We run touring exhibitions about office work and automation.
We need a typing robot that looks like a clerk at a desk: a human-like upper body with two arms and hands, on a wheeled case with a worktop.

1. We need two units a year, at no more than 30,000 euros each for parts and shop work.
2. One hand types on our compact wireless keyboard (263 x 118 mm, keys 17.5 mm apart, 0.6 N a key). The other moves and clicks a wireless mouse of up to 100 g.
3. A keystroke, down and up, takes no more than 0.2 s.
4. It faces a 24-inch monitor with VESA 100 holes.
5. The worktop is 700 to 850 mm above the floor, and nothing stands higher than 1.5 m.
6. For travel, the case with all that stays fixed to it fits within 800 x 850 x 850 mm high. Loose parts may go in a second box.
7. One person packs it down without mains power and without lifting the body, with no more than 30 N of hand force. If they let go, nothing falls.
8. It weighs no more than 65 kg complete.
9. Visitors touch things. Nothing may break or tip over under 300 N down on the worktop, 100 N on the chest or the monitor's top edge, or 50 N upward on the typing hand. No finger may be drawn into a drive.
10. It can be stopped from the front and from the rear. The arms stay up after a stop or a power cut.
11. It runs from 230 V through an ordinary IEC C13 lead, at no more than 1 kW.
12. It works indoors at 10 to 30 °C, 8 hours a day, 100 days a year. A broken finger is replaced at the show with hand tools.
13. Each venue's graphics go round the case and are changed without tools.

**Design reasoning**

**What has to be held, moved and packed**

1. **Accuracy sets the shoulder.** A fingertip about 13 mm wide on a 14.5 mm keycap, with 3 mm between caps, has about 3.7 mm before it touches the next key. The tips work about 390 mm from the shoulder, where 1° of play is 6.8 mm. The joints that aim sideways must be free of play.

2. **Purpose-built light arms.** Two bought collaborative arms would weigh some 20 kg and take most of the price. I use three driven axes an arm: swivel, pitch and elbow. The wrist is fixed, and pitch and elbow move together to keep the mouse flat.

**Getting the body into the case**

3. **Fold forward.** Lifting the body out means 9 kg at chest height and a harness to unplug. A vertical lift needs guides and a screw with 470 mm of travel. A fold needs one 20 mm shaft. Its axis is 650 mm up and 243 mm behind the middle. Folded, the elbow motors' sleeves reach 722 mm, under the frame's top at 758, and the fingertips hang at about 250, above electrical units that end at 160. The neck ends 21 mm from the front panel. With the head on, the body would reach 440 mm forward of the middle, outside the case, so the head lifts off.

4. **Worm gear.** Spur gears would need a ratchet or brake. A single-start worm, module 2 on 50 teeth, has a lead angle of 3.7° and holds by friction. The body asks about 40 N m. At 39 % efficiency and 120 mm of crank that is 40/(50 x 0.39 x 0.12) = 17 N.

5. **Torque limiter.** Someone who pushes 200 N against a stop would put 468 N m on the column. A ball-detent limiter slips at 3 N m, which is 25 N at the handle and 59 N m at the column.

6. **Worktop in two unequal halves.** The arms block lifting it, so the halves slide off sideways. The seam is 55 mm off centre. On the centre line it would cut through the monitor pole's 90 mm flange. The keyboard half has a notch for the column.

**Shoulders, elbows and neck**

7. **One drive, used four times.** Swivel and pitch share a size 11 strain wave set, 100 to 1, on a 26 mm motor: 0.048 x 100 x 0.7 = 3.36 N m, rated at 3.3. Ordinary planetary gearheads have about the 1° of play that item 1 rules out. Two preloaded 45 x 58 x 7 bearings carry each output. The right pitch asks an estimated 3.29 N m in its worst pose. The swivels lift nothing.

8. **Elbow motor at the shoulder.** At the elbow its 260 g would add 0.26 x 9.81 x 0.164 = 0.42 N m to the pitch and overload it. Instead, a pinion of 18 teeth turns a sector of a 112-tooth wheel, and a 225 mm rod drives the forearm. At the rod's least leverage, 0.41, the elbow gets 1 x 112/18 x 0.41 = 2.55 N m, against an estimated 1.5. A planetary gearmotor serves here, because the forearm's weight keeps the teeth on one flank.

9. **Brakes only where gravity acts.** The pitch brakes hold 0.05 x 100 = 5 N m and the elbow brakes 3.3. Swivels and neck turn about upright axes.

10. **Neck.** A 1 N m gearmotor inside the column turns the head ±45° on two 20 x 32 x 7 bearings.

**Fingers**

11. **Six of ten digits move.** Four type and two click; the rest are fixed, which saves four servos. Each finger is a four-bar, so the tip is guided without a tendon. A 15 N linear servo pulls 12 mm below the knuckle: 0.18 N m, against 0.6 x 0.036 = 0.02 for a key, as the four-bar lowers the tip like a lever of at most 36 mm. Its 3.9 mm of travel at 50 mm/s takes 0.08 s each way.

12. **Brass pins pressed into forks.** A punch drives them out for repair. The three middle fingers share two long pins.

**Case, power and leads**

13. **Frame.** Bought shopfitting posts and 30 mm box tube hold 3 mm ABS panels in slots. A PET sheet with hook-and-loop tape carries the graphics and peels off by hand.

14. **Monitor pole.** A 28 x 2 steel tube is drawn onto its flange by one M8 screw. At 10 kN it holds 10,000 x 0.013 = 130 N m of tilt.

15. **Electrics.** Separate 24 V supplies feed motors and logic. Stop buttons at the rear and near the front of one side open two contactors. The brakes lose power with the motors, while the encoders stay live.

16. **Leads.** They rise through the hollow column, with a loop at the fold. Pitch and elbow leads cross each swivel in a free loop between two clamps. The worktop's three leads unplug at a shelf under the mouse half.

**Making two a year**

- No tooling pays at this volume.
- Bought: posts, castors, screw feet, sliding sheet, worm pair, limiter, strain wave sets, motors, servos, bearings, monitor mount and electrics.
- Sawn 6063 tube: sills, rails, bearers; slots and holes are milled.
- Laser-cut 5052 sheet: plates, runners, tray, brackets; parallel bends, countersinks added afterwards.
- Turned or milled 6061: column, beam, housings, arms. Hubs and crank plates are 7075; spline rings, pinions and gear shafts are C45. Bearing seats are turned in as few settings as possible.
- Printed resin: palms, links, tips; pin holes are reamed.
- Printed PA12: head shells, pinion guards.
- Routed plywood: worktops, floor.

**Order of assembly**

1. Screw the lower frame together; fit castors, screw feet, floor and electrics.
2. Drop in the panels, then screw on the top rails and plates. Stick the sliding sheet on the plates.
3. Lower in the winding gear with column and arm cradle; screw it from outside.
4. Build the shoulders on the beam at the bench, then set them on the column.
5. Fit neck, arms, hands, chest and head.
6. Add the wrap. Slide on the keyboard half, plug in its leads and close with the mouse half.

A screwed hatch gives access to the electrics. The crank is kept under the mouse half.

**Check against the brief**

1. Price: not costed yet; parts and shop work must be priced before release. Fixed wrists, six servos, one shared shoulder drive and bought profiles serve it.
2. Keyboard and mouse: to be tested. The right pitch has 3.29 of 3.3 N m in use, so the mouse hand must get no heavier. As 3.29 is an estimate, the arm must first be weighed; if it asks more, the hand must lose mass or the pitch get a stronger motor.
3. Keystroke: 0.16 s at the servo's rated speed; to be tested with acceleration.
4. Monitor: met, VESA 100.
5. Heights: met, 780 mm and 1,333 mm.
6. Travel size: met, about 780 x 840 x 763 mm over the screw feet, with head, worktops and wrap off.
7. Packing: missed in part, as the arms must first be parked under power, and the keyboard half with its monitor, about 10 kg, takes far more than 30 N to carry off. For the parking, a 24 V battery must feed both the logic and, ahead of the contactors, the motors; its charging, its changeover when the mains fail and its cut-off are to be worked out. A wheeled second box, hooked to the case, must take the halves under their rims as they slide off, so that none is carried or dropped; its hooks, height and supports are to be worked out. Bare aluminium would drag at over 30 N, so the halves slide on 1 mm PET sheet, stuck on the frame's upper plates, at about 10 x 9.81 x 0.25 = 25 N; to be tested. Polyethylene would slide more easily, but glue doesn't hold on it. Winding then needs no mains and no lifting of the body, and takes 17 N, at most 25 N at slip. Holding by a greased worm under vibration is to be tested, as is whether the unbraked swivels stay square while the body tilts.
8. Mass: to be weighed. The sum by links is 53 kg, a piece-by-piece sum about 59, which leaves 6 for item 7's battery.
9. Visitors:
   - Worktop: strength met, as 300 N at mid-span gives 7 MPa in the narrower board, or 14 if only the half next to the seam bears it, of the 30 or so that plywood takes. It can't tip the case, as the top ends 20 mm inside the feet's middles. Sag at the seam is to be tested.
   - Monitor: 100 N at 1.23 m tips with 123 N m. On the castors' pads alone, turned inward, the weight, centred some 30 mm behind the middle, would resist with 53 x 9.81 x 0.26 = 135, which is too thin a margin. So the castor plates have ears that reach out under the wrap, and on them four 40 mm feet are screwed down to the floor, at least 0.37 m from the weight's centre each way: 53 x 9.81 x 0.37 = 192 N m, over the usual 1.5 times the push. At the point of tipping each of two feet puts 260 N on its ear, 67 mm from the post, which gives 67 MPa. With 300 N on the worktop's corner, one foot may take 560 N: 144 MPa, where 5052-H32 yields at 193. A nut locks each foot at 4 N m, 27 N on a 150 mm spanner. The feet stand out 40 mm past the worktop; whether visitors trip over them is to be tested. The pole's seat sees 45 of its 130 N m. Pushed at a top corner, the monitor twists the pole with 28 N m, where the seat holds 19 and the pole could unscrew. So a 3 mm hardened pin locks it to its flange: all 28 N m, at a radius of 14 mm, are 2 kN or 283 MPa of shear, of the 700 or more that hardened steel bears. The flange's 3.3 mm of wall round it sees 2,000/(3 x 3.3) = 202 of 6061-T6's 276 MPa. The mount's tilt clamp is to be tested.
   - Chest: up to 52 N m at the fold, taken by a fixed stop 60 mm above it: 870 N, which bend the stop's bar with at most 67 of 276 MPa. It tips the case less than the monitor does, with 117 N m. Denting of the cover is to be tested.
   - Hand: the elbow brake slips at about 25 N and the arm yields to its stops; to be tested.
   - Drives: missed. The gear mesh is covered, but at the ends of travel up to 30° of sector teeth leave the guard. The guard must reach 30° further each way, in two parts to go on, and the chest cover's curl must rise clear of it, as the two would touch with the swivel at its stop. Where the guard is split, what holds its far ends and how high the curl goes are to be worked out, and the guard is then to be tested.
10. Stops: met; the front one sits on the side, 130 mm behind the front face. Arms: met, the brakes exceed the estimated loads, with 5 N m against 3.29 at the pitch and 3.3 against 1.5 at the elbow.
11. Power: met, 900 W of 1 kW. With every motor at its peak, supplies of 85 % efficiency and the monitor draw (26.8 + 3.9) x 24/0.85 + 25 = 892 W.
12. Duty: wear of the resin eyes is to be tested. The finger servos' life at 800 hours a year, and the heat of the pitch motors and the case at 30 °C, are to be worked out before release. Finger repair with a punch and keys is to be tested: a middle finger frees its two neighbours as well, and on the typing hand an outer digit must come off first, because it lies across the lower long pin.
13. Graphics: met, the sheet peels off its hook-and-loop tape by hand.

Item 7's battery and second box, and item 9's longer guard with the higher curl, are not in the model that follows yet, and all of them hold up its release.

design.py (build123d, millimetres) builds the pieces and their assembly, and ends with product, the parts list, where each made piece names the folder of its shop programs. Part 1 of 5:

FILE: design.py
"""Typing robot, travelling version: a humanoid torso with two arms on a wheeled case."""

import math
from collections import defaultdict
from contextlib import contextmanager

from build123d import *


# Case
CASE_X, CASE_Y, CASE_LOW, CASE_HIGH, SEAM_X = 330, 360, 50, 758, -55
PROFILE, PROFILE_WALL, POST_R = 30, 2, 25
SILL_H, RAIL_H = 40, 20
SLOT_W, SLOT_DEPTH, SLOT_END = 3.4, 6, 50
RIVET_NUT, KEY_HOLE = (7, 9, 12), 10  # an M5 blind rivet nut's hole, head and length; the hole that passes an M5 cap head
PANEL_T, PANEL_LAP = 3, 5.4
PLATE_T, CORNER_PLATE, SEAM_PLATE, RAIL_SCREW = 5, 100, 180, 35
GLIDE_T, GLIDE_HOLE = 1, 12  # the sheet on which the worktop slides; its holes pass the heads of the plates' screws
UPPER_T = PLATE_T - GLIDE_T
SCREW_FOOT, SCREW_FOOT_OUT = (40, 10, 66), 40  # diameter, height of the base and of the stud's end; it stands so far outside the case's corner each way
CASTOR_D, CASTOR_PAD, CASTOR_PAD_H, CASTOR_PAD_OUT = 62, 46, 10, 17
CASTOR_IN, CASTOR_TRAIL, CASTOR_WHEEL, CASTOR_STEM, CASTOR_RACE, KING_PIN = 52, 28, 36, 15, (46, 6), (12, 10)  # a castor sweeps R48, 4.5 inside the wrap
FLOOR_T, FLOOR_SCREW_IN, FLOOR_CORNER = 12, 74, 60
SPANS = {"side": 2 * (CASE_Y - PROFILE), "narrow": CASE_X + SEAM_X - 2 * PROFILE, "wide": CASE_X - SEAM_X - 2 * PROFILE}
WIDE_X, NARROW_X = (CASE_X + SEAM_X) / 2, (SEAM_X - CASE_X) / 2
PANEL_LOW, PANEL_HIGH = CASE_LOW + SILL_H, CASE_HIGH - RAIL_H - SLOT_DEPTH + PANEL_LAP
PANEL_IN = PROFILE_WALL + (SLOT_W - PANEL_T) / 2
STOP_AT, RESET_AT, INLET = (230, 660), (230, 590), (230, 160)  # x and z on the rear panel
BUTTON_HOLE = 22.3  # 22 mm command devices
SIDE_STOP_AT, HATCH_AT = (-230, 680), (-30, 270)  # y and z on the panel at +x
HATCH, HATCH_LAP, HATCH_GAP, HATCH_FRAME_T = (440, 300), 20, 0.5, 2
SHELF_T, SHELF_Z, SHELF_DEPTH, SHELF_X, SOCKET_Y = 2, 620, 40, (-190, -86), -308  # where the worktop's leads unplug
SOCKETS = {"Mains": (-170, 16, 9, 9), "Video": (-138, 22, 14, 5), "USB": (-105, 22, 12, 4.5)}  # x, thread, and the nose of an M12 S, HDMI A or USB A plug
SOCKET_FLANGE, SOCKET_L, CORD_PLUG = 3, 25, (15.5, 45)

# Worktop, monitor and what lies on the top
TOP_X, TOP_Y, TOP_Z, TOP_T, TOP_R, TOP_BOARD, TOP_PLAY = 350, 380, 780, 36, 40, 12, 1
TOP_SCREWS = {-1: [(-290, 0), (-190, -326), (-190, 326), (-98, -250), (-98, 250)], 1: [(290, 0), (100, -326), (100, 326), (270, 320), (5, 140)]}
LOCK_SCREWS = {-1: [(-286, -266), (-286, 266)], 1: [(270, -320), (286, 266)]}  # these go on into the frame
FINGER_SLOT, FINGER_SLOT_AT = (44, 16), (316, -94)  # to pull the keyboard top off by
POLE_Y, POLE_D, POLE_WALL, POLE_TOP, POLE_SEAT = -332, 28, 2, 1128, 4
FLANGE_D, FLANGE_T, FLANGE_BOSS, FLANGE_H, FLANGE_PCD = 90, 6, 36, 14, 64
POLE_PLAY, POLE_NUT, POLE_NUT_IN, FLANGE_LOW = 0.4, (24.2, 18), 1, 0.5 - TOP_BOARD
POLE_PIN_Z = 10  # its hole is drilled through flange and pole into the nut, once the M8 screw is tight
CABLE_HOLE, CABLE_HOLE_D, SPARE_PLUG_AT = (-14, 28), 23, (-8, 24, 27)  # the hole passes an HDMI plug
MONITOR_W, MONITOR_H, MONITOR_T, MONITOR_Y, MONITOR_Z, MONITOR_TILT = 550, 333, 14, -255, 1063, 5
BAND_LOW, BAND_HIGH, BAND_T, VESA, VESA_Z = -104, 61, 22, 100, 3  # VESA 100
MAINS_PLUG_X, VIDEO_PLUG_X, SOCKET_SHELL = -108, 112, 4
SLEEVE_D, SLEEVE_Z = 36, (1015, 1041, 1047, 1080)
KEYBOARD, KEYBOARD_AT, KEY_PITCH, KEY_H = (263, 118, 7), (132, -134), 17.5, 3
MAT, MAT_AT = (220, 180, 1.5), (-183, -106)

# Wrap: lengths along it are counted from the middle of the side at -x, toward the front
WRAP_T, WRAP_GAP, WRAP_LOW, WRAP_H, WRAP_START, WRAP_END = 0.5, 0.5, 52, 691, 70, 780  # it ends 2 above the castor plates' ears
PEEL = [(525, 307, 53, 35), (671, 366, 62, 84)]  # where each curl starts below and above, its radius and angle
TAPE_W, TAPE_T, TAPE_PAIR, TAPE_SHORT, TAPE_X = 25, 1.5, PANEL_IN + WRAP_GAP, 120, -98

# Winding gear
COLUMN_Y, STOW_Z = 243, 650
WORM_MODULE, WHEEL_TEETH, WORM_D, WORM_L, WORM_X, WHEEL_W = 2, 50, 31, 50, 47, 20
WORM_Z = STOW_Z - (WORM_MODULE * WHEEL_TEETH + WORM_D) / 2
GEAR_X, GEAR_T, WORM_SPAN = 70, 12, 46
BEARER_X, BEARER_WALL, BEARER_BOLTS = GEAR_X + GEAR_T + PROFILE / 2, 3, (-85, 55)
BEARER_SCREWS = (CASE_LOW + SILL_H - 14, CASE_HIGH - 9)
FOOT_R, FOOT_H, FOOT_SEAT, FOOT_SCREWS, FOOT_EXIT = 35, 95, 50, (65, 85), 31
BLOCK_H, BLOCK_SCREWS = 2 * (STOW_Z - FOOT_R - WORM_Z), 20
STOP_BAR_Z, STOP_BAR_H, STOP_BAR_SCREWS, STOW_SENSOR_X = 60, 24, 6, -15
STOW_SHAFT_D, WORM_SHAFT_D, WORM_FLAT = 20, 12, 5
LIMITER_D, LIMITER_L, LIMITER_AT, LIMITER_PILOT, LIMITER_PCD = 35, 30, WORM_SPAN + GEAR_T + 2, (20, 2), 28  # its length is to the face of its flange
LIMITER_COLLAR, LIMITER_JOURNAL, LIMITER_FLANGE_T = (26, 10), 16, 6
DRIVE_HEX, HEX_PLAY, CRANK_SOCKET, CRANK_SOCKET_T = 10, 0.1, (22, 24), 4  # across flats; the socket ends inside the rear panel's thickness
CRANK_R, CRANK_T, CRANK_W, CRANK_HUB, SPINDLE_L = 120, 12, 14, 28, 55
CRANK_KEPT, CRANK_PAD, CRANK_PADS = (-150, 630), (36, 15, 20), (25, 80)  # x and z inside the rear panel; a pad's width, floor and slot; their places along the crank
CENTRE_HOLE = (2.9, 2.5)
CRADLE_T, CRADLE_Z, CRADLE_SCREWS, CRADLE_SLOT = 4, 608, (576, 592), 30
PAD_W, PAD_T, PAD_Y, PAD_SLOT, PAD_FLARE = 72, 20, (8, 120), 17, 7

# Torso and head
COLUMN_D, COLUMN_WALL, COLUMN_TOP, COLUMN_PORT = 50, 6, 1113, 980
COLUMN_SEAT, NECK_BORE = 48, 40  # turned on and in the tube's ends
PORT_D, BACK_PORT_D, WIDE_PORT_D, BUFFER, BUFFER_Z = 22, 24, 28, (15, 30), 892  # cable ports, and the buffer behind the waist
SWIVEL_X, BEAM_Z, BEAM_T, SENSOR_AT = 130, 1048, 12, (27, 33)
BACK_T, BACK_SCREW_X, BACK_SCREW_Z, BACK_PORT, BEAM_PORT, BACK_CLIP = 8, 70, 916, (58, 1003), (68, 6), (76, 983)
BOARD, BOARD_CORNER, BOARD_HOLES, BOARD_Z, BOARD_LIFT = (76, 56, 1.6), 3, (68, 48), 962, 8
SERVO_PLUGS, SUPPLY_PLUG = [(25 - 10 * k, -14) for k in range(6)], (0, 21)
CHEST_T, CHEST_Y, CHEST_R, CHEST_CURL_Z, CHEST_CREASE_Z, CHEST_CREASE, CHEST_CREASE_R = 1.5, 166, 46, 1122, 1034, 8, 30  # the curl stands clear above the elbow's sector and guard up to the swivel's stop
CHEST_WING = [(-8, 202), (0, 202), (18, 206), (36, 206), (54, 193), (72, 171)]  # length down the sheet, half width
CHEST_BREAST, CHEST_WAIST, CHEST_NOTCH = (143, 140), (138, 22, 64, 166, 30), (80, 56, 50)
CHEST_SCREW, CARRIER_T, CARRIER_SCREWS = (109, 1052), 2, (60, -22)
NECK_Z, NECK_SEAT, NECK_SPIGOT, NECK_FLAT = 1098, 1205, (16, 22), 6
HEAD_W, HEAD_H, HEAD_R, HEAD_FACE, HEAD_SPLIT, HEAD_BACK, HEAD_WALL = 196, 128, 50, -43, -25, 20, 2.5
HEAD_SCREWS, VISOR = (110, 44), (116, 130, 66, 1.5)

# Shoulder drive: lengths along its axis start at the face of the plate that carries it
DRIVE_D, DRIVE_PCD, RING_T, DRIVE_L, STOP_PIN_ANGLE = 72, 65, 7, 28, 150
PIN_OUT, SHORT_PIN, LONG_PIN, NECK_PIN = 3.5, 12, 16, 24  # hardened stop pins of 3 mm
MAIN_BEARING, BEARING_AT, LIP_D = (45, 58, 7), 12.5, 54  # 6809
SPACER_D, SPACER_T, HUB_BORE, HUB_PCD, HUB_START, HUB_WEB = 49, 3, 30, 38, 10, 25
SWIVEL_HUB_END = BEARING_AT + 2 * MAIN_BEARING[2] + SPACER_T
PITCH_HUB_END = SWIVEL_HUB_END + MAIN_BEARING[2] + SPACER_T
DRAW, PITCH_DRAW, PRELOAD = 0.3, 0.5, 0.1  # gaps that let the screws clamp two rings or three; the shim between the outer rings
PILOT_PLAY, PILOT_HEAD = 0.01, (9, 1)  # the flexspline's pilot
INPUT_BEARING, INPUT_CARRIER_D, INPUT_COLLAR, COUPLING = (5, 11, 5), 26, (7, 1), (12, 14, 2.5)  # F685; the coupling's diameter, length and screws
SPLINE_AT, CUP_D, CUP_BOSS, REDUCTION = 2, 28, 2.35, 100  # strain wave set 11
RING_SPIGOT = (46, 7)  # in the plate's bore
ADAPTER_D, ADAPTER_NECK, ADAPTER_L, MOTOR_AT, COUPLING_AT, SPLINE_SCREW_AT, KEY_ANGLE = 54, 45, 39, -36, -28, -13, -30
MOTOR_D, MOTOR_L, MOTOR_PILOT, MOTOR_PCD, MOTOR_WALL = 26, 78, 13, 19, 4
GEARMOTOR_L, GEARMOTOR_SHAFT, MOTOR_SHAFT = 93, (6, 17), (4, 8)
MOTOR_SEAMS, GEARMOTOR_SEAMS, BRAKE_L, MOTOR_SOCKET = (62,), (44, 84), 16, (8, 12, 3)  # the brake and its ten-way socket, at pitch and elbow
TIE_ANGLE, MOTOR_LEAD_D = 30, 4  # the swivel motor's lead lies so far forward of inboard

# Arm
SHOULDER_Z, SHOULDER_OUT, BRACKET_T, RUN_GAP = 1119, 29, 8, 0.5
BASE_Z = BEAM_Z + DRIVE_L + RUN_GAP
UPRIGHT_H, UPRIGHT_SCREW = SHOULDER_Z - BASE_Z - BRACKET_T, 26
GUSSET, GUSSET_Y, GUSSET_SCREWS = (29, 28, 6), 32, (16, 8)
CLAMP_D, CLAMP_W, CLAMP_T, CLAMP_BEND, CLAMP_HOLE, CLAMP_SCREW, CLAMP_END = 8, 10, 1.2, 1, 4.4, 12, 17  # nylon P-clip; screw and end lie so far from its loop
CLAMP_Y, BASE_CLAMP_X, LOOP_Y = -19, -32, -65  # from the swivel: both clamps, the one on the base, and the front of the leads' loop
ELBOW_MODULE, SECTOR_TEETH, PINION_TEETH, SECTOR_T, PINION_ANGLE, BACKLASH = 0.8, 112, 18, 5, -12, 0.08
CRANK_STOPS, ELBOW_STOPS = (-94, 16), (37, 82.5)  # the crank's angle from the rearward level, and from the upper arm; the ranges ask -91 to 13
CRANK_SWING = (CRANK_STOPS[1] - CRANK_STOPS[0]) / 2
SECTOR_SPAN, SECTOR_LEAD = CRANK_SWING + 3, PINION_ANGLE - sum(CRANK_STOPS) / 2  # the teeth outlast both stops; their middle's angle from the crank
PINION_R, SECTOR_TIP = ELBOW_MODULE * (SECTOR_TEETH + PINION_TEETH) / 2, ELBOW_MODULE * (SECTOR_TEETH / 2 + 1)
CRANK_DISC, CRANK_AT, CRANK_PLATE_T, MOTOR_SLEEVE, SLEEVE_PCD, SLEEVE_SPIGOT = 76, DRIVE_L + RUN_GAP, 8, (43, 20), 36.5, (30, 3)
LUG_T, LUG_SUNK, LUG_W, LUG_EYE, LUG_SCREW = 5, 1, 33, 12, (33.7, 20)  # the rod's lug on the crank plate; its screws' radius and angle
ARM_L, ARM_W, ARM_T, ARM_HUB, ARM_ELBOW, ARM_ROUND = 255, 24, 12, 54, 46, 3
ARM_RECESS, ARM_SCREW_SUNK, FOREARM_EDGE = (45, 1.5), 4, 1
ARM_AT = CRANK_AT + CRANK_PLATE_T + RUN_GAP
FOREARM_W, FOREARM_EYE, LEVER_EYE, CHEEK_T, ARM_BLEND = 18, 24, 13, 10, 40
BRIDGE_R, BRIDGE_FRONT, BRIDGE_BACK, BRIDGE_SCREW = 37, 66, 39, (18, 36)  # angles from the upper arm
FORK = FOREARM_W + 2 * RUN_GAP
ROD_L, ROD_T, ROD_EYE, ROD_W, ROD_SPACER, TOP_CRANK, LEVER, LEVER_ANGLE = 225, 5, 16, 11, 4.5, 48, 34, 18
WRIST, WRIST_SCREWS, CLIP_AT, CLIP_DROP, LEAD_SAG = (170, 210), (182, 200), 135, 5.3, {-1: 60, 1: 42}
POSE = {-1: (1, -82), 1: (-3, -91)}  # swivel, and the upper arm's angle from the rearward level; forearms are level
SWIVEL_RANGE, PITCH_RANGE, ELBOW_RANGE, NECK_RANGE = 30, (-20, 40), (60, 120), 45
PARK_LIFT = 3  # parked so far above level, the hands clear mat and keys by 15

# Hand: lengths from the upper knuckle pin, y toward the wrist
KNUCKLE = (-300, -20)  # from the elbow
PIN_B, PIN_C, PIN_D, PIN_DRIVE = (0, -13), (-49, -8), (-51, -17), (11, -12)
KNUCKLE_PINS = (PIN_B, (0, 0))
FINGER_W, FINGER_PITCH, TONGUE_W, KNUCKLE_PLAY, PIN_DIA, EYE_R, DRIVE_SLOT = 14, 19, 7.4, 0.3, 4, 4.2, 2.1
TAIL_FACES, TAIL_END, TAIL_SLOT_UP = (5, 3, 6), 4, 2  # from the servo's pin: the tail's rear, its front at tip and root; its end; the slot's round
TAIL_W, TAIL_BLEND = 3.2, 4
PIN_PLAY, PIN_CENTRE = 0.03, (1.5, 2)  # eyes and forks are reamed; the hole in each end of a pin takes a punch
PALM_TOP, PALM_T, PALM_FRONT, PALM_BACK, HAND_PLATE_T, PALM_SCREWS = -1, 5, 20, 86, 5, (10, 78)
PALM_POST, PALM_POST_LOW, PALM_POST_SCREW = (45, 33, 50), -14, (36, 26)  # behind an outer digit: its outer side, where that and its inner side end; its foot; its screw
SERVO_POST, SERVO_POST_SCREW, PALM_POST_IN, PALM_POST_ROOT = (48, 60, 64), (22.5, 42), 27, 1.5  # the same round a servo; their inner side, and the fillet at its root
SERVO, SERVO_Y, SERVO_SCREWS = (12, 36, 12), 25, (31, 55)
# each digit: name, place in finger pitches, set back, drop, tip, driven
DIGITS = {-1: [("middle", 0, 0, 0, "Curved tip", False), ("index", 1, 0, 0, "Hooked tip", True), ("ring", -1, 0, 0, "Hooked tip", True),
               ("little", -2, 4, -27, "Straight tip", False), ("thumb", 2, 34, -27, "Straight tip", False)],
          1: [("middle", 0, 0, 0, "Hooked tip", True), ("ring", 1, 0, 0, "Hooked tip", True), ("index", -1, 0, 0, "Hooked tip", True),
              ("little", 2, 30, -11, "Straight tip", True), ("thumb", -2, 47, -7, "Straight tip", False)]}
MOUSE, MOUSE_Y, MOUSE_POSTS, MOUSE_POST_H, MOUSE_SEAM = (53, 94, 27), -42, [(-9, -34), (0, -34)], 10, 11
MOUSE_BAR_W, MOUSE_BAR_T, MOUSE_BAR_SCREWS = 12, 2, (30, 50)
FINGER_RANGE = {-1: (-8, 9), 1: (-8, 10)}  # the mouse buttons are met at 4.8; 1.6 of stroke is left to click them

# Electrics on the tray: width, length, height and the places of each unit
TRAY, TRAY_Y, TRAY_T, TRAY_LIFT, TRAY_FOOT, EARTH_STUD = (460, 460), -30, 2, 20, 22, (205, 0)
UNITS = {"Servo drive": ((40, 70, 30), [(60 * k, 150) for k in range(-3, 4)]), "Motion controller": ((120, 80, 35), [(-160, 53)]),
         "Safety relay": ((45, 80, 70), [(-50, 50)]), "Converter": ((50, 70, 25), [(40, 50)]), "Mains terminals": ((60, 60, 30), [(150, 35)]),
         "Power supply": ((100, 237, 41), [(-172, -128)]), "Logic supply": ((97, 129, 30), [(-66, -180)]), "Fuse block": ((80, 50, 35), [(60, -55)]),
         "Contactor": ((45, 58, 60), [(-80, -55), (-25, -55)]), "Computer": ((115, 115, 50), [(165, -180), (45, -180)])}
BOOT_WALL, BOOT_L, BOOT_NECK, CORD_D = 1.5, 66, (11, 14), 7

# Metric threads: pitch and clearance hole
PITCH = {2: 0.4, 2.5: 0.45, 3: 0.5, 4: 0.7, 5: 0.8, 6: 1, 8: 1.25}
CLEAR = {2: 2.4, 2.5: 2.9, 3: 3.4, 4: 4.5, 5: 5.5, 6: 6.6, 8: 9}
FIT, PRESS, LEAD = 0.04, 0.03, 0.5  # a pilot's play, taken off the shaft; a press fit's grip; lead-in chamfer
SEAT, RIM, SHIM, CLINCH_SHANK = 0.012, 1.1, 0.5, 5.4  # grip on a small bearing's ring, its flange and its shim; hole for an M4 clinch nut

X, Y, Z = Vector(1, 0, 0), Vector(0, 1, 0), Vector(0, 0, 1)
ON, UNDER = (Align.CENTER, Align.CENTER, Align.MIN), (Align.CENTER, Align.CENTER, Align.MAX)


# ---------------------------------------------------------------- features

def polar(radius, angle, z=0):
    return Vector(radius * math.cos(math.radians(angle)), radius * math.sin(math.radians(angle)), z)


def ring(pcd, count, z=0, start=0):
    return [polar(pcd / 2, start + 360 * k / count, z) for k in range(count)]


def corners(width, height, z=0):
    return [Vector(i * width / 2, j * height / 2, z) for i in (-1, 1) for j in (-1, 1)]


def facing(point, way):
    return Location(Plane(Vector(point), z_dir=way))


def corner(point):
    return vertices().sort_by_distance(Vector(point[:2]))[0]


def outline(*points):
    """A polygon; a third number is that corner's radius."""
    with BuildSketch() as sketch:
        Polygon(*[p[:2] for p in points], align=None)
        for p in points:
            if len(p) > 2:
                fillet(corner(p), p[2])
    return sketch.sketch


def turned(*points):
    """Revolves a half section of (diameter, z); a third number is that corner's chamfer."""
    with BuildSketch(Plane.XZ) as section:
        Polygon(*[(p[0] / 2, p[1]) for p in points], align=None)
        for d, z, *size in points:
            if size:
                chamfer(corner((d / 2, z)), size[0])
    revolve(section.sketch, Axis.Z)


def block(x, y, z, mode=Mode.ADD):
    with Locations((sum(x) / 2, sum(y) / 2, sum(z) / 2)):
        Box(abs(x[1] - x[0]), abs(y[1] - y[0]), abs(z[1] - z[0]), mode=mode)


def post(points, along, d, length):
    with Locations(*[facing(p, along) for p in points]):
        Cylinder(d / 2, length, align=ON)


def bore(points, along, d, depth, lead=0):
    with Locations(*[facing(p, along) for p in points]):
        Cylinder(d / 2, depth, align=ON, mode=Mode.SUBTRACT)
        if lead:
            Cone(d / 2 + lead, d / 2, lead, align=ON, mode=Mode.SUBTRACT)


def blind_thread(points, along, size, depth):
    bore(points, along, size, depth)
    bore(points, along, round(size - PITCH[size], 2), depth + 3 * PITCH[size])


def countersunk(points, along, size, depth):
    """For ISO 10642 heads."""
    bore(points, along, CLEAR[size], depth, lead=(2.24 * size - CLEAR[size]) / 2)


def arc_slot(radius, start, end, width):
    with BuildSketch() as sketch:
        with BuildLine():
            path = CenterArc((0, 0), radius, start, end - start)
        SlotArc(path, width)
    return sketch.sketch


def link_outline(length, first, second, width, blend):
    """Two eyes, joined by a bar that blends into them."""
    with BuildSketch() as sketch:
        Circle(first / 2)
        with Locations((length, 0)):
            Circle(second / 2)
        Rectangle(length, width, align=(Align.MIN, Align.CENTER))
        fillet([v for v in vertices() if abs(abs(v.Y) - width / 2) < 1e-3], blend)
    return sketch.sketch


def tooth_gaps(module, teeth, which, backlash):
    """Involute gaps of 20 degrees; a tooth stands on +x."""
    pitch, pressure = module * teeth / 2, math.radians(20)
    base, root, tip = pitch * math.cos(pressure), pitch - 1.25 * module, pitch + 1.2 * module
    involute = lambda r: math.tan(a := math.acos(min(base / r, 1))) - a
    half = lambda r: math.degrees((math.pi * module + backlash) / 4 / pitch + involute(r) - involute(pitch))
    low = max(base, root)
    with BuildSketch() as gap:
        with BuildLine():
            for side in (-1, 1):
                ThreePointArc(*[polar(r, side * half(r)) for r in (low, (low + tip) / 2, tip)])
                if low > root:
                    Line(polar(root, side * half(low)), polar(low, side * half(low)))
            for r in (root, tip):
                Line(polar(r, half(r)), polar(r, -half(r)))
        make_face()
    return [gap.face().rotate(Axis.Z, (k + 0.5) * 360 / teeth) for k in which]


def through(sections):
    """A smooth solid through polygons."""
    return Solid.make_loft([Wire.make_polygon(points) for points in sections], ruled=len(sections) == 2)


# ---------------------------------------------------------------- case

def profile_section(shape, slots, port):
    """A shopfitting profile, as sold by the length: even walls round its panel grooves, and a screw port on two webs."""
    with BuildSketch() as skin:
        add(shape)
        for (x, y), size in slots:
            with Locations((x, y)):
                Rectangle(*size, mode=Mode.SUBTRACT)
    with BuildSketch() as void:
        add(shape)
        offset(amount=-PROFILE_WALL, kind=Kind.INTERSECTION)
        for (x, y), size in slots:
            with Locations((x, y)):
                Rectangle(*[v + 2 * PROFILE_WALL for v in size], mode=Mode.SUBTRACT)
        Circle(4.5, mode=Mode.SUBTRACT)
        Rectangle(2 * PROFILE, PROFILE_WALL, rotation=port, mode=Mode.SUBTRACT)
    with BuildSketch() as section:
        add(skin.sketch)
        add(void.sketch, mode=Mode.SUBTRACT)
        Circle((5 - PITCH[5]) / 2, mode=Mode.SUBTRACT)
    return section.sketch


SLOT_OUT, SLOT_IN, PORT_THREAD = PROFILE / 2 - PROFILE_WALL - SLOT_W / 2, PROFILE / 2 - SLOT_DEPTH / 2, 14


def upright_profile(section):
    with BuildPart() as upright:
        extrude(section, amount=CASE_HIGH - CASE_LOW)
        bore([(0, 0, 0)], Z, 5, PORT_THREAD)
        bore([(0, 0, CASE_HIGH - CASE_LOW)], -Z, 5, PORT_THREAD)
    return upright.part


def make_corner_post():
    h = PROFILE / 2
    shape = outline((-h, -h), (h, -h), (h, h, POST_R), (-h, h))
    return upright_profile(profile_section(shape, [((-SLOT_IN, SLOT_OUT), (SLOT_DEPTH, SLOT_W)), ((SLOT_OUT, -SLOT_IN), (SLOT_W, SLOT_DEPTH))], 45))


def make_stile():
    shape = outline(*[(i * PROFILE / 2, j * PROFILE / 2, 1.5) for i, j in ((-1, -1), (1, -1), (1, 1), (-1, 1))])
    return upright_profile(profile_section(shape, [((-SLOT_IN, SLOT_OUT), (SLOT_DEPTH, SLOT_W))], 0))


def nut_holes(points, along, wall):
    """For countersunk blind rivet nuts."""
    bore(points, along, RIVET_NUT[0], wall, (RIVET_NUT[1] - RIVET_NUT[0]) / 2)


def rail_nuts(height, span):
    """Under the plates at its ends, and under the middle of a slide strip."""
    return [(0, 0, k * (SPANS[span] / 2 - RAIL_SCREW)) for k in ((-1, 0, 1) if height == RAIL_H and span != "side" else (-1, 1))]


BEARER_ALONG = {"narrow": -BEARER_X - NARROW_X, "wide": BEARER_X - WIDE_X}


def rail(height, span, bearers=(), earth=()):
    """Stock box tube along z; its panel slot opens toward +y, and x points out of the case. A bearer's screw goes in from outside and clamps the inner wall."""
    h, wall, length = PROFILE / 2, PROFILE_WALL, SPANS[span]
    level = BEARER_SCREWS[0] - CASE_LOW if height == SILL_H else CASE_HIGH - BEARER_SCREWS[1]
    with BuildPart() as bar:
        with BuildSketch(), Locations((0, height / 2)):
            Rectangle(PROFILE, height)
            Rectangle(PROFILE - 2 * wall, height - 2 * wall, mode=Mode.SUBTRACT)
        extrude(amount=length / 2, both=True)
        with BuildSketch(Plane.XZ.offset(-height)), Locations((SLOT_OUT, 0)):
            SlotOverall(length - 2 * SLOT_END, SLOT_W, rotation=90)
        extrude(amount=wall, mode=Mode.SUBTRACT)
        nut_holes(rail_nuts(height, span), Y, wall)
        for z in bearers:
            bore([(-h, level, z)], X, CLEAR[5], wall)
            bore([(h, level, z)], -X, KEY_HOLE, wall)
        for z in earth:
            nut_holes([(-h, level, z)], X, wall)
    return bar.part


def make_side_sill():
    return rail(SILL_H, "side")


def make_narrow_sill():
    return rail(SILL_H, "narrow")


def make_wide_sill():
    return rail(SILL_H, "wide")


def make_narrow_rear_sill():
    return rail(SILL_H, "narrow", [BEARER_ALONG["narrow"]])


def make_wide_rear_sill():
    return rail(SILL_H, "wide", [BEARER_ALONG["wide"]], [-BEARER_ALONG["wide"]])


def make_side_rail():
    return rail(RAIL_H, "side")


def make_narrow_rail():
    return rail(RAIL_H, "narrow", [k * BEARER_ALONG["narrow"] for k in (-1, 1)])


def make_wide_rail():
    return rail(RAIL_H, "wide", [k * BEARER_ALONG["wide"] for k in (-1, 1)])


CORNER_SCREWS = [(-PROFILE / 2, -PROFILE / 2), (-PROFILE / 2, -PROFILE - RAIL_SCREW), (-PROFILE - RAIL_SCREW, -PROFILE / 2)]
SEAM_SCREWS = [k * x for k in (-1, 1) for x in (PROFILE / 2, PROFILE + RAIL_SCREW)]
STRIP_SCREWS = [NARROW_X, *[SEAM_X + x for x in SEAM_SCREWS], WIDE_X]


def corner_outline(end=CORNER_PLATE / 2, outer=((-1, -1, POST_R - 1),)):
    """Its origin is the case's corner; end is the width of its two ends, and outer what it has at the corner."""
    c = CORNER_PLATE
    return outline(*outer, (-c, -1, 3), (-c, -end, 3), (-end, -c, 3), (-1, -c, 3))


def corner_plate(shape, threads, t):
    with BuildPart() as plate:
        extrude(shape, amount=t)
        countersunk([(x, y, t) for x, y in CORNER_SCREWS], -Z, 5, t)
        for x, y, size in threads:
            bore([(x, y, 0)], Z, size, t)
    return plate.part


def make_castor_plate():
    """Its ear carries a screw foot outside the wrap: 260 N there give 67 MPa."""
    out = SCREW_FOOT_OUT
    ear = [(-1, -45, 8), (out + 16, out - 28, 8), (out + 16, out + 16, 16), (out - 28, out + 16, 8), (-45, -1, 8)]
    return corner_plate(corner_outline(FLOOR_SCREW_IN - 10, ear), [(-CASTOR_IN, -CASTOR_IN, 8), (-FLOOR_SCREW_IN, -FLOOR_SCREW_IN, 5), (out, out, 8)], PLATE_T)


LOCK_INSETS = sorted({(abs(x) - CASE_X, abs(y) - CASE_Y)[::1 if x * y > 0 else -1] for side in LOCK_SCREWS.values() for x, y in side})


def make_corner_plate():
    """Drilled to suit any of the upper corners."""
    return corner_plate(corner_outline(), [(x, y, 5) for x, y in LOCK_INSETS], UPPER_T)


def strip_plate(length, holes, t):
    with BuildPart() as plate:
        with BuildSketch():
            RectangleRounded(length, PROFILE - 2, 2)
        extrude(amount=t)
        countersunk([(x, 0, t) for x in holes], -Z, 5, t)
    return plate.part


def make_seam_plate():
    return strip_plate(SEAM_PLATE, SEAM_SCREWS, PLATE_T)


def make_slide_strip():
    """Joins the halves of the frame, and carries the runners from one corner plate to the other."""
    return strip_plate(2 * (CASE_X - CORNER_PLATE) - 1, STRIP_SCREWS, UPPER_T)


def glide(shape, holes):
    """Slippery sheet, stuck on an upper plate."""
    with BuildPart() as sheet:
        extrude(shape, amount=GLIDE_T)
        for x, y, size in holes:
            bore([(x, y, 0)], Z, size, GLIDE_T)
    return sheet.part


def make_corner_glide():
    return glide(corner_outline(), [(x, y, GLIDE_HOLE) for x, y in CORNER_SCREWS] + [(x, y, CLEAR[5]) for x, y in LOCK_INSETS])


def make_strip_glide():
    x, y = CASE_X - CORNER_PLATE - 0.5, PROFILE / 2 - 1
    return glide(outline((-x, -y, 2), (x, -y, 2), (x, y, 2), (-x, y, 2)), [(at, 0, GLIDE_HOLE) for at in STRIP_SCREWS])


def panel(span, service=False, hatch=False):
    """It stands on the sill, with a tongue in the slots of sill and rail."""
    with BuildPart() as sheet:
        with BuildSketch():
            with Locations((0, (PANEL_LOW + PANEL_HIGH) / 2)):
                Rectangle(SPANS[span] + 2 * PANEL_LAP, PANEL_HIGH - PANEL_LOW)
                Rectangle(SPANS[span] - 2 * (SLOT_END + SLOT_W), PANEL_HIGH - PANEL_LOW + 2 * SLOT_DEPTH)
            if hatch:
                with Locations(HATCH_AT):
                    RectangleRounded(*HATCH, 10, mode=Mode.SUBTRACT)
                with Locations(SIDE_STOP_AT):
                    Circle(BUTTON_HOLE / 2, mode=Mode.SUBTRACT)
            if service:
                with Locations((-WIDE_X, 0)):
                    with Locations(STOP_AT, RESET_AT):
                        Circle(BUTTON_HOLE / 2, mode=Mode.SUBTRACT)
                    with Locations(RESET_AT):
                        Rectangle(3.2, 24.1 - BUTTON_HOLE / 2, align=(Align.CENTER, Align.MIN), mode=Mode.SUBTRACT)  # for the barrel's key
                    with Locations((WORM_X, WORM_Z)):
                        Circle(CRANK_SOCKET[0] / 2 + 1.5, mode=Mode.SUBTRACT)
                    with Locations(INLET):
                        RectangleRounded(MAINS_CUT_W, MAINS_CUT_H, 1, mode=Mode.SUBTRACT)  # IEC 60320 C14 module
                        with Locations(*[(x, 0) for x in MAINS_SCREWS]):
                            Circle(CLEAR[3] / 2, mode=Mode.SUBTRACT)
                    with Locations((INLET[0] - 120, INLET[1])), GridLocations(0, 12, 1, 6):
                        SlotOverall(100, 5, mode=Mode.SUBTRACT)  # air for the electrics
        extrude(amount=PANEL_T)
    return sheet.part


def make_side_panel():
    return panel("side")


def make_narrow_panel():
    return panel("narrow")


def make_wide_panel():
    return panel("wide")


def make_service_panel():
    return panel("wide", service=True)


def make_hatch_panel():
    return panel("side", hatch=True)


HATCH_SCREWS = [Vector(i * (HATCH[0] - HATCH_LAP) / 2, j * (HATCH[1] - HATCH_LAP) / 2) for i in (-1, 0, 1) for j in (-1, 1)]


def make_hatch():
    """Lies flush under the wrap, and opens on the computers, drives and terminals."""
    with BuildPart() as hatch:
        with BuildSketch():
            RectangleRounded(*[v - 2 * HATCH_GAP for v in HATCH], 10 - HATCH_GAP)
        extrude(amount=PANEL_T)
        bore(HATCH_SCREWS, Z, CLEAR[4], PANEL_T)
    return hatch.part


def make_hatch_frame():
    with BuildPart() as frame:
        with BuildSketch():
            RectangleRounded(*[v + 2 * HATCH_LAP for v in HATCH], 10)
            RectangleRounded(*[v - 2 * HATCH_LAP for v in HATCH], 10, mode=Mode.SUBTRACT)
        extrude(amount=HATCH_FRAME_T)
        bore(HATCH_SCREWS, Z, CLINCH_SHANK, HATCH_FRAME_T)
    return frame.part


SHELF_BACK = PROFILE - CASE_Y
SHELF_SCREWS = [(NARROW_X + k * BEARER_ALONG["narrow"], SHELF_BACK, BEARER_SCREWS[1]) for k in (-1, 1)]


def shelf_back(low):
    """The upright leg in x and z, down to that level."""
    left, high = SHELF_SCREWS[0][0] - 10, CASE_HIGH - 1
    return outline((SHELF_X[0], low), (SHELF_X[1], low), (SHELF_X[1], high, 3), (left, high, 3), (left, high - RAIL_H, 3), (SHELF_X[0], high - 3 * RAIL_H, 10))


def make_socket_shelf():
    t, y, z = SHELF_T, SHELF_BACK, SHELF_Z
    with BuildPart() as shelf:
        extrude(Plane.XZ.offset(-y) * shelf_back(z + t + 1), amount=t, dir=Y)
        section = outline((y, z + t + 1), (y, z - t, 2 * t), (y + SHELF_DEPTH, z - t), (y + SHELF_DEPTH, z), (y + t, z, t), (y + t, z + t + 1))
        extrude(Plane.YZ.offset(SHELF_X[0]) * section, amount=SHELF_X[1] - SHELF_X[0], dir=X)
        nut_holes(SHELF_SCREWS, Y, t)
        for x, thread, *_ in SOCKETS.values():
            bore([(x, SOCKET_Y, z)], -Z, thread + 0.3, t)
    return shelf.part


FLOOR_SCREWS = corners(2 * (CASE_X - FLOOR_SCREW_IN), 2 * (CASE_Y - FLOOR_SCREW_IN))
TRAY_SCREWS = corners(TRAY[0] + TRAY_FOOT + 4, TRAY[1] - 60)
UNIT_SCREWS = [(x, y + k * (size[1] / 2 + 5)) for size, spots in UNITS.values() for x, y in spots for k in (-1, 1)]


def make_floor():
    with BuildPart() as floor:
        with BuildSketch():
            Rectangle(2 * (CASE_X - PROFILE) - 1, 2 * (CASE_Y - PROFILE) - 1)
            chamfer(vertices(), FLOOR_CORNER)  # room for the castors' nuts
        extrude(amount=FLOOR_T)
        bore(FLOOR_SCREWS, Z, CLEAR[5], FLOOR_T)
        bore([p + Y * TRAY_Y for p in TRAY_SCREWS], Z, CLEAR[5], FLOOR_T)
    return floor.part


def make_tray():
    w, t = TRAY[0] / 2, TRAY_T
    half = [(w + TRAY_FOOT, 0), (w + TRAY_FOOT, t), (w, t, t), (w, TRAY_LIFT, 2 * t)], [(w - t, TRAY_LIFT - t, t), (w - t, 0, 2 * t)]
    other = lambda points: [(-p[0], *p[1:]) for p in points[::-1]]
    with BuildPart() as tray:
        extrude(Plane.XZ * outline(*half[0], *other(half[0]), *other(half[1]), *half[1]), amount=TRAY[1] / 2, both=True)
        bore(TRAY_SCREWS, Z, CLEAR[5], t)
        bore([(EARTH_STUD[0], EARTH_STUD[1] - TRAY_Y, TRAY_LIFT)], -Z, CLEAR[5], t)
        bore([(x, y - TRAY_Y, TRAY_LIFT) for x, y in UNIT_SCREWS], -Z, CLINCH_SHANK, t)
    return tray.part


CASTOR_TOP, CASTOR_AXLE = CASE_LOW - PLATE_T - CASTOR_RACE[1], Vector(CASTOR_TRAIL, 0, CASTOR_WHEEL / 2 + 2)


def make_castor_stem():
    (d, length), low, high = KING_PIN, CASTOR_TOP, CASE_LOW - PLATE_T
    with BuildPart() as stem:
        turned((0, low - length), (d, low - length), (d, low), (CASTOR_RACE[0], low), (CASTOR_RACE[0], high), (8, high), (8, high + CASTOR_STEM, 0.6), (0, high + CASTOR_STEM))
    return stem.part


def make_castor_body():
    """About its stem; the pad stands on one side of it, and the wheel trails on the other."""
    with BuildPart() as body:
        post([(-CASTOR_PAD_OUT, 0, CASTOR_PAD_H)], Z, CASTOR_D, CASTOR_TOP - CASTOR_PAD_H)
        chamfer(edges().filter_by(GeomType.CIRCLE), 4)
        block((0, CASTOR_TRAIL + 8), (-16, 16), (CASTOR_PAD_H + 2, CASTOR_TOP))
        bore([CASTOR_AXLE - Y * 10.5], Y, CASTOR_WHEEL + 4, 21)
        post([CASTOR_AXLE - Y * 16], Y, 6, 32)
        bore([Z * CASTOR_TOP], -Z, KING_PIN[0] + 0.1, KING_PIN[1] + 0.5)
    return body.part


def make_castor_pad():
    with BuildPart() as pad:
        turned((0, 0), (CASTOR_PAD, 0, 2), (CASTOR_PAD, CASTOR_PAD_H), (0, CASTOR_PAD_H))
    return pad.part


def make_castor_wheel():
    with BuildPart() as wheel:
        turned((6.1, -10), (CASTOR_WHEEL, -10, 2), (CASTOR_WHEEL, 10, 2), (6.1, 10))
    return wheel.part


def make_screw_foot():
    """Drawn screwed down to the floor; for rolling it is wound up."""
    d, high, end = SCREW_FOOT
    with BuildPart() as foot:
        turned((0, 0), (d, 0, 2), (d, high, 2), (14, high), (14, high + 6), (8, high + 6), (8, end, 0.6), (0, end))
    return foot.part


# ---------------------------------------------------------------- wrap

def peeled(s, h, w):
    """Where a point of the flat wrap lies: s along it, h up it, w out from its inner face."""
    flat, point = Vector(s, h), Vector(s, h, w)
    for low, high, radius, angle in PEEL[::-1]:
        line = Vector(high - low, WRAP_H).normalized()
        across, middle = line.cross(Z), radius + WRAP_T / 2
        turn = min((flat - X * low).dot(across) / middle, math.radians(angle))
        if turn > 0:
            centre = Vector(low, 0, radius + WRAP_T)
            point = centre + (point - across * (turn * middle) - centre).rotate(Axis((0, 0, 0), line), -math.degrees(turn))
    return Vector(-CASE_X - WRAP_GAP - point.Z, -point.X, WRAP_LOW + point.Y)


WRAP_WINDOWS = [((STOP_AT[0], (STOP_AT[1] + RESET_AT[1]) / 2 + 5), (70, 140)), ((INLET[0] - 70, INLET[1]), (220, 90))]  # it covers the crank's socket
SIDE_WINDOW = (50, 50)  # round the second stop button


def make_wrap():
    free = PEEL[0][1] - 10
    ruling = lambda low, high: [peeled(low, 0, 0), peeled(high, WRAP_H, 0), peeled(high, WRAP_H, WRAP_T), peeled(low, 0, WRAP_T)]
    with BuildPart() as wrap:
        with BuildSketch(Plane.XY.offset(WRAP_LOW)):
            for gap, mode in ((WRAP_GAP + WRAP_T, Mode.ADD), (WRAP_GAP, Mode.SUBTRACT)):
                RectangleRounded(2 * (CASE_X + gap), 2 * (CASE_Y + gap), POST_R + gap, mode=mode)
            with Locations((WRAP_START, -free)):
                Rectangle(2 * CASE_X, CASE_Y, align=(Align.MAX, Align.MAX), mode=Mode.SUBTRACT)
        extrude(amount=WRAP_H)
        with BuildSketch(Plane.XZ.offset(-CASE_Y)):
            for at, size in WRAP_WINDOWS:
                with Locations(at):
                    RectangleRounded(*size, 10)
        extrude(amount=-5, mode=Mode.SUBTRACT)
        with BuildSketch(Plane.YZ.offset(CASE_X)), Locations(SIDE_STOP_AT):
            RectangleRounded(*SIDE_WINDOW, 10)
        extrude(amount=5, mode=Mode.SUBTRACT)
        last = ruling(free, free)
        for low, high, radius, angle in PEEL:
            width = (radius + WRAP_T / 2) * math.radians(angle) * math.hypot(WRAP_H, low - high) / WRAP_H
            curl = [ruling(low + width * k / 8, high + width * k / 8) for k in range(9)]
            add([through([last, curl[0]]), through(curl)])
            last = curl[-1]
        add(through([last, ruling(WRAP_END, WRAP_END)]))
    return wrap.part


def wrap_tape(s, low, high):
    """A strip on the inner face of the peeled end."""
    count = round((high - low) / 20)
    grid = [[peeled(s + TAPE_W * i / 4, low + (high - low) * k / count, -0.02) for i in range(5)] for k in range(count + 1)]
    with BuildPart() as strip:
        thicken(Face.make_surface_from_array_of_points(grid), amount=TAPE_T, normal_override=peeled(s, low, -1) - grid[0][0])
    return strip.part


WRAP_TAPE_S = WRAP_END - (WRAP_START + TAPE_W - TAPE_X) - 5


def make_end_tape():
    return wrap_tape(WRAP_END - TAPE_W - 4, 2, WRAP_H - 2)


def make_upper_tape():
    return wrap_tape(WRAP_TAPE_S, WRAP_H - TAPE_SHORT, WRAP_H - 1)


def make_lower_tape():
    return wrap_tape(WRAP_TAPE_S, 42, 42 + TAPE_SHORT)


def tape(length, thickness):
    with BuildPart() as strip:
        Box(TAPE_W, length, thickness, align=ON)
    return strip.part


def make_short_tape():
    return tape(TAPE_SHORT, TAPE_PAIR)


def make_long_tape():
    return tape(CASE_HIGH - RAIL_H - CASE_LOW - SILL_H, TAPE_PAIR)


def make_lap_tape():
    return tape(WRAP_H - 6, TAPE_T)


# ---------------------------------------------------------------- worktop and monitor

FLANGE_SCREWS = [polar(FLANGE_PCD / 2, a) for a in (30, 80, 185, 340)]


def top_holes(side, z, depth):
    """The column's notch, and the cables' hole, in the wide half."""
    if side > 0:
        with BuildSketch(Plane.XY.offset(z)) as notch:
            with Locations((SEAM_X, COLUMN_Y)):
                SlotCenterToCenter(-2 * SEAM_X, COLUMN_D + 4)
        extrude(notch.sketch, amount=-depth, mode=Mode.SUBTRACT)
        bore([(CABLE_HOLE[0], POLE_Y + CABLE_HOLE[1], z)], -Z, CABLE_HOLE_D, depth)


def worktop(side):
    seam = SEAM_X + side * 0.25
    half = lambda x, y, r, inner: outline((inner, -y), (side * x, -y, r), (side * x, y, r), (inner, y))
    with BuildPart() as top:
        extrude(half(TOP_X, TOP_Y, TOP_R, seam), amount=TOP_T, dir=-Z)
        extrude(Pos(Z=-TOP_BOARD) * half(CASE_X + TOP_PLAY, CASE_Y + TOP_PLAY, POST_R, seam), amount=TOP_T, dir=-Z, mode=Mode.SUBTRACT)
        countersunk(TOP_SCREWS[side], -Z, 4, TOP_BOARD)
        countersunk(LOCK_SCREWS[side], -Z, 5, TOP_BOARD)
        top_holes(side, 0, TOP_BOARD)
        if side > 0:
            with BuildSketch() as slot, Locations(FINGER_SLOT_AT):
                SlotOverall(*FINGER_SLOT, rotation=90)
            extrude(slot.sketch, amount=-TOP_BOARD, mode=Mode.SUBTRACT)
            bore([(0, POLE_Y, 0)], -Z, FLANGE_BOSS + 0.4, TOP_BOARD)
            bore([p + Y * POLE_Y for p in FLANGE_SCREWS], -Z, CLEAR[4], TOP_BOARD)
    return top.part


def make_mouse_top():
    return worktop(-1)


def make_keyboard_top():
    return worktop(1)


def runner(side):
    """Stiffens the board, and slides on the sheet on the frame's plates."""
    near, far, y = SEAM_X + side, side * (CASE_X - 2), CASE_Y - 2
    if side < 0:
        window = [(SEAM_X - 56, -y + 44), (far + 50, -y + 44), (far + 50, y - 44), (SEAM_X - 56, y - 44)]
    else:
        window = [(50, -y + 50), (far - 50, -y + 50), (far - 50, y - 50), (50, y - 50)]
    with BuildPart() as plate:
        extrude(outline((near, -y, 2), (far, -y, POST_R), (far, y, POST_R), (near, y, 2)), amount=PLATE_T, dir=Z)
        extrude(outline(*[(*p, 20) for p in window]), amount=PLATE_T, dir=Z, mode=Mode.SUBTRACT)
        bore(TOP_SCREWS[side], Z, 4, PLATE_T)
        bore(LOCK_SCREWS[side], Z, CLEAR[5], PLATE_T)
        top_holes(side, PLATE_T, PLATE_T)
        if side > 0:
            countersunk([p + Y * POLE_Y for p in FLANGE_SCREWS], Z, 4, PLATE_T)
            bore([(0, POLE_Y, 0)], Z, KEY_HOLE, PLATE_T)  # for the key of the pole's screw
    return plate.part


def make_mouse_runner():
    return runner(-1)


def make_keyboard_runner():
    return runner(1)


def make_mat():
    with BuildPart() as mat:
        with BuildSketch():
            RectangleRounded(*MAT[:2], 12)
        extrude(amount=MAT[2])
    return mat.part


def make_pole_flange():
    socket_d = POLE_D + POLE_PLAY
    with BuildPart() as flange:
        turned((0, FLANGE_LOW), (FLANGE_BOSS, FLANGE_LOW, 1), (FLANGE_BOSS, 0), (FLANGE_D, 0), (FLANGE_D, FLANGE_T, 2), (FLANGE_BOSS, FLANGE_T),
               (FLANGE_BOSS, FLANGE_H, 1), (socket_d, FLANGE_H, LEAD), (socket_d, -POLE_SEAT), (0, -POLE_SEAT))
        countersunk([(0, 0, FLANGE_LOW)], Z, 8, TOP_BOARD)
        bore([CABLE_HOLE], Z, CABLE_HOLE_D, FLANGE_T)
        bore(FLANGE_SCREWS, Z, 4, FLANGE_T)
        bore([(FLANGE_BOSS / 2, 0, POLE_PIN_Z)], -X, 3 - PRESS, 6)
    return flange.part


def make_pole():
    """One M8 screw draws its faced end onto the floor of the flange: 10 kN hold 130 N m of tilt and 19 of twist."""
    inside, seat, deep, length = POLE_D - 2 * POLE_WALL, POLE_NUT[0] + 0.1, POLE_NUT_IN + POLE_NUT[1], POLE_TOP - TOP_Z + POLE_SEAT
    with BuildPart() as pole:
        turned((seat, 0), (POLE_D, 0), (POLE_D, length), (inside, length), (inside, deep + 1), (seat, deep))  # bored for the nut
        bore([(POLE_D / 2, 0, POLE_PIN_Z + POLE_SEAT)], -X, 3, 3)
    return pole.part


def make_pole_nut():
    d, length = POLE_NUT
    with BuildPart() as nut:
        turned((0, 0), (d, 0), (d, length), (0, length))
        bore([(0, 0, 0)], Z, 8, length, LEAD)
        bore([(d / 2, 0, POLE_PIN_Z + POLE_SEAT - POLE_NUT_IN)], -X, 3, 7)
    return nut.part

def make_pole_cap():
    with BuildPart() as cap:
        ribs = [p for z in (-9, -6, -3) for p in ((POLE_D - 6.5, z), (POLE_D - 3.91, z + 1), (POLE_D - 3.91, z + 1.8), (POLE_D - 6.5, z + 1.8))]  # as they lie bent in the tube
        turned((0, -10), (POLE_D - 6.5, -10), *ribs, (POLE_D - 6.5, 0), (POLE_D, 0), (POLE_D, 2.5, 1), (0, 2.5))
    return cap.part


def make_monitor_panel():
    """The silver rim with a recess for the screen; y points out of the screen."""
    with BuildPart() as rim:
        with BuildSketch(Plane.XZ):
            RectangleRounded(MONITOR_W + 3, MONITOR_H + 3, 3)
        extrude(amount=-MONITOR_T)
        block((-MONITOR_W / 2 + 1, MONITOR_W / 2 - 1), (0, 3), (-MONITOR_H / 2 + 1, MONITOR_H / 2 - 1), Mode.SUBTRACT)
        block((-MONITOR_W / 2 + 3, MONITOR_W / 2 - 3), (MONITOR_T - 1, MONITOR_T), (-MONITOR_H / 2 + 18, MONITOR_H / 2 - 3), Mode.SUBTRACT)
    return rim.part


def make_monitor_screen():
    with BuildPart() as screen:
        block((-MONITOR_W / 2 + 4.2, MONITOR_W / 2 - 4.2), (MONITOR_T - 1, MONITOR_T), (-MONITOR_H / 2 + 19.2, MONITOR_H / 2 - 4.2))
    return screen.part


VESA_HOLES = [Vector(p.X, -BAND_T, p.Y + VESA_Z) for p in corners(VESA, VESA)]


def make_monitor_back():
    w, bay = MONITOR_W / 2 - 1, -MONITOR_W / 2 + 52
    with BuildPart() as back:
        block((-w, w), (0, 3), (-MONITOR_H / 2 + 1, MONITOR_H / 2 - 1))
        extrude(Pos(Z=BAND_LOW) * outline((-w, 0), (-w, -3), (-w + 32, -BAND_T, 70), (w - 32, -BAND_T, 70), (w, -3), (w, 0)), amount=BAND_HIGH - BAND_LOW, dir=Z)
        extrude(Plane.XZ.offset(2) * outline((-w - 1, BAND_LOW + 10), (bay, BAND_LOW + 10, 6), (bay, BAND_HIGH - 35, 6), (-w - 1, BAND_HIGH - 35)), amount=BAND_T, dir=-Y, mode=Mode.SUBTRACT)
        for k in range(5):  # USB sockets
            block((bay, bay + 9), (-15, -9), (BAND_LOW + 24 + 19 * k, BAND_LOW + 37 + 19 * k), Mode.SUBTRACT)
        block((bay + 17, bay + 24), (-BAND_T, -BAND_T + 4), (BAND_LOW + 16, BAND_LOW + 19), Mode.SUBTRACT)  # lock slot
        for x, width, high in ((MAINS_PLUG_X - 32, 15, 10), (MAINS_PLUG_X, 23, 16), (VIDEO_PLUG_X, 14, 5), (VIDEO_PLUG_X - 32, 17, 6), (VIDEO_PLUG_X + 40, 30, 9), (VIDEO_PLUG_X + 85, 36, 9)):
            if x not in (MAINS_PLUG_X, VIDEO_PLUG_X):  # the shells of the free sockets
                block((x - width / 2 - 1, x + width / 2 + 1), (-BAND_T / 2 - high / 2 - 1, -BAND_T / 2 + high / 2 + 1), (BAND_LOW - SOCKET_SHELL, BAND_LOW))
            block((x - width / 2, x + width / 2), (-BAND_T / 2 - high / 2, -BAND_T / 2 + high / 2), (BAND_LOW - SOCKET_SHELL, BAND_LOW + 10), Mode.SUBTRACT)
        bore(VESA_HOLES, Y, 4, 10)
    return back.part


def plug(width, high, grip, length, tail):
    """Its nose points up from z = 0."""
    with BuildPart() as body:
        Box(width + PRESS, high + PRESS, 10, align=ON)
        with BuildSketch():
            RectangleRounded(*grip, 2)
        with BuildSketch(Plane.XY.offset(-length * 0.55)):
            RectangleRounded(grip[0] - 3, grip[1] - 1, 2)
        with BuildSketch(Plane.XY.offset(-length * 0.7)):
            RectangleRounded(tail + 4, tail + 2, 2)
        loft(ruled=True)
        post([(0, 0, -length * 0.7)], -Z, tail, length * 0.3)
        for k in range(4):  # ribs of the bend relief
            post([(0, 0, -length * (0.725 + k * 0.075))], -Z, tail + 2.8 - k * 0.6, length * 0.05)
    return body.part


def make_mains_plug():
    return plug(23, 16, (28, 19), 52, 8)  # IEC 60320 C13


def make_video_plug():
    return plug(14, 5, (20, 10), 36, 6)  # HDMI type A


def make_spare_plug():
    return plug(12, 4.5, (15, 8), 20, 3.5)  # USB type A


def make_cord_plug():
    """M12, S coded: it passes the cable bush. Its locking thread is left out"""
    (d, length), nose = CORD_PLUG, SOCKETS["Mains"][2]
    with BuildPart() as body:
        turned((0, 10), (nose, 10, LEAD), (nose, 0), (d, 0, LEAD), (d, -12, LEAD), (d - 2, -12), (d - 2, 15 - length), (CORD_D + 2, -length), (0, -length))
    return body.part


def panel_socket(name):
    """Its flange lies on the shelf at z = 0; its own lead leaves below."""
    _, thread, width, high = SOCKETS[name]
    with BuildPart() as body:
        turned((0, -SOCKET_L), (thread, -SOCKET_L, 1), (thread, 0), (thread + 4, 0), (thread + 4, SOCKET_FLANGE, LEAD), (0, SOCKET_FLANGE))
        with BuildSketch(Plane.XY.offset(SOCKET_FLANGE)):
            Circle(width / 2 + 0.1) if width == high else Rectangle(width + 0.2, high + 0.2)
        extrude(amount=-10, mode=Mode.SUBTRACT)
    return body.part


MOUNT_PIVOT = Vector(0, -BAND_T - 22, VESA_Z + 2)


def make_mount_plate():
    ear = VESA / 2
    with BuildPart() as plate:
        for inset, start, depth, mode in ((0, 0, 4, Mode.ADD), (1.5, 2, 2, Mode.SUBTRACT)):  # with a turned-up rim
            with BuildSketch(Plane.XZ.offset(BAND_T + start)), Locations((0, VESA_Z)):
                RectangleRounded(2 * (ear + 9 - inset), 2 * (ear + 9 - inset), 9 - inset)
                with PolarLocations(ear + 94, 4):
                    Circle(97 + inset, mode=Mode.SUBTRACT)
            extrude(amount=depth, mode=mode)
        bore(VESA_HOLES, -Y, CLEAR[4], 2)
        bore([(p.X, -BAND_T, p.Y + VESA_Z) for p in corners(75, 75)], -Y, 5, 2)
        for lift, radii in ((2, (38, 36)), (5, (34, 32))):  # the swivel's seat and its dome
            with Locations(facing((0, -BAND_T - lift, VESA_Z), -Y)):
                Cone(*radii, 3, align=ON)
        for x in ((-14, -11), (11, 14)):
            block(x, (-BAND_T - 8, MOUNT_PIVOT.Y - 9), (MOUNT_PIVOT.Z - 16, MOUNT_PIVOT.Z + 12))
        bore([MOUNT_PIVOT - X * 14], X, 8, 28)
    return plate.part


def make_mount_bolt():
    with BuildPart() as bolt:
        turned((0, -17), (13, -17, 1.5), (13, -14), (8, -14), (8, 14), (13, 14), (13, 19, 1), (0, 19))
    return bolt.part


def on_monitor(point=(0, 0, 0)):
    return Pos(0, MONITOR_Y, MONITOR_Z) * Rot(-MONITOR_TILT, 0, 0) * Pos(Vector(point))


SLEEVE_SCREW = Vector(0, -SLEEVE_D / 2, (SLEEVE_Z[2] + SLEEVE_Z[3]) / 2)


def make_mount_sleeve():
    low, neck, seat, high = SLEEVE_Z
    pivot = on_monitor(MOUNT_PIVOT).position - Y * POLE_Y
    with BuildPart() as sleeve:
        turned((POLE_D, low), (SLEEVE_D - 1, low, 1), (SLEEVE_D - 1, neck - 0.5), (SLEEVE_D - 3, neck - 0.5), (SLEEVE_D - 3, seat + 0.5), (SLEEVE_D, seat + 0.5), (SLEEVE_D, high, 1.5), (POLE_D, high))
        with BuildSketch(Plane.XY.offset(neck)):  # height ring
            Circle(SLEEVE_D / 2 + 1)
            with PolarLocations(SLEEVE_D / 2 + 2, 18):
                Circle(2, mode=Mode.SUBTRACT)
            Circle(POLE_D / 2, mode=Mode.SUBTRACT)
        extrude(amount=seat - neck)
        with BuildSketch(Plane.XY.offset(low)), PolarLocations(SLEEVE_D / 2 + 3.5, 8, 22.5):  # flutes of the clamping nut
            Circle(5.5)
        extrude(amount=neck - low - 3, mode=Mode.SUBTRACT)
        block((-11, 11), (POLE_D / 2, pivot.Y + 8), (pivot.Z - 14, pivot.Z + 8))
        bore([pivot - X * 11], X, 8, 22)
        bore([SLEEVE_SCREW], Y, 5, 6)
    return sleeve.part


def make_keyboard():
    rows = [[2.5, 1, 1, 5, 1, 1, 1, 1, 1], [2.25, *[1] * 10, 2.25], [1.75, *[1] * 11, 1.75], [1.5, *[1] * 13], [*[1] * 13, 1.5], [1] * 14]
    with BuildPart() as keyboard:
        with BuildSketch():
            RectangleRounded(*KEYBOARD[:2], 5)
        extrude(amount=KEYBOARD[2])
        chamfer(edges().group_by(Axis.Z)[-1], 0.8)
        with BuildSketch(Plane.XY.offset(KEYBOARD[2])):
            for j, row in enumerate(rows):
                for i, wide in enumerate(row):
                    with Locations(((sum(row) / 2 - sum(row[:i]) - wide / 2) * KEY_PITCH, (2.5 - j) * KEY_PITCH)):
                        Rectangle(wide * KEY_PITCH - 3, KEY_PITCH - 3)
        extrude(amount=KEY_H)
    return keyboard.part


def make_mouse():
    w, l, h = MOUSE
    with BuildPart() as mouse:
        with BuildSketch():
            RectangleRounded(w, l, 15)
        extrude(amount=h)
        chamfer(edges().group_by(Axis.Z)[0], 5)
        extrude(Plane.YZ * outline((-l / 2 - 1, 0), (l / 2 + 1, 0), (l / 2 + 1, 16), (18, h, 50), (-14, h, 50), (-l / 2 - 1, 17)), amount=w, both=True, mode=Mode.INTERSECT)
        fillet([e for e in edges() if e.center().Z > 15 and e.bounding_box().min.Z > 14 and (abs(e.center().X) > 1 or abs(e.center().Y) > l / 2 - 1)], 4)
        block((-0.4, 0.4), (-l / 2, -18), (MOUSE_SEAM, h), Mode.SUBTRACT)  # between the buttons
        with BuildSketch(Plane.XY.offset(MOUSE_SEAM)):  # between the shells
            Rectangle(w + 2, l + 2)
            RectangleRounded(w - 2, l - 2, 14, mode=Mode.SUBTRACT)
        extrude(amount=-0.8, mode=Mode.SUBTRACT)
        bore([(x, y - MOUSE_Y, h) for x, y in MOUSE_POSTS], -Z, 3, 8)
    return mouse.part
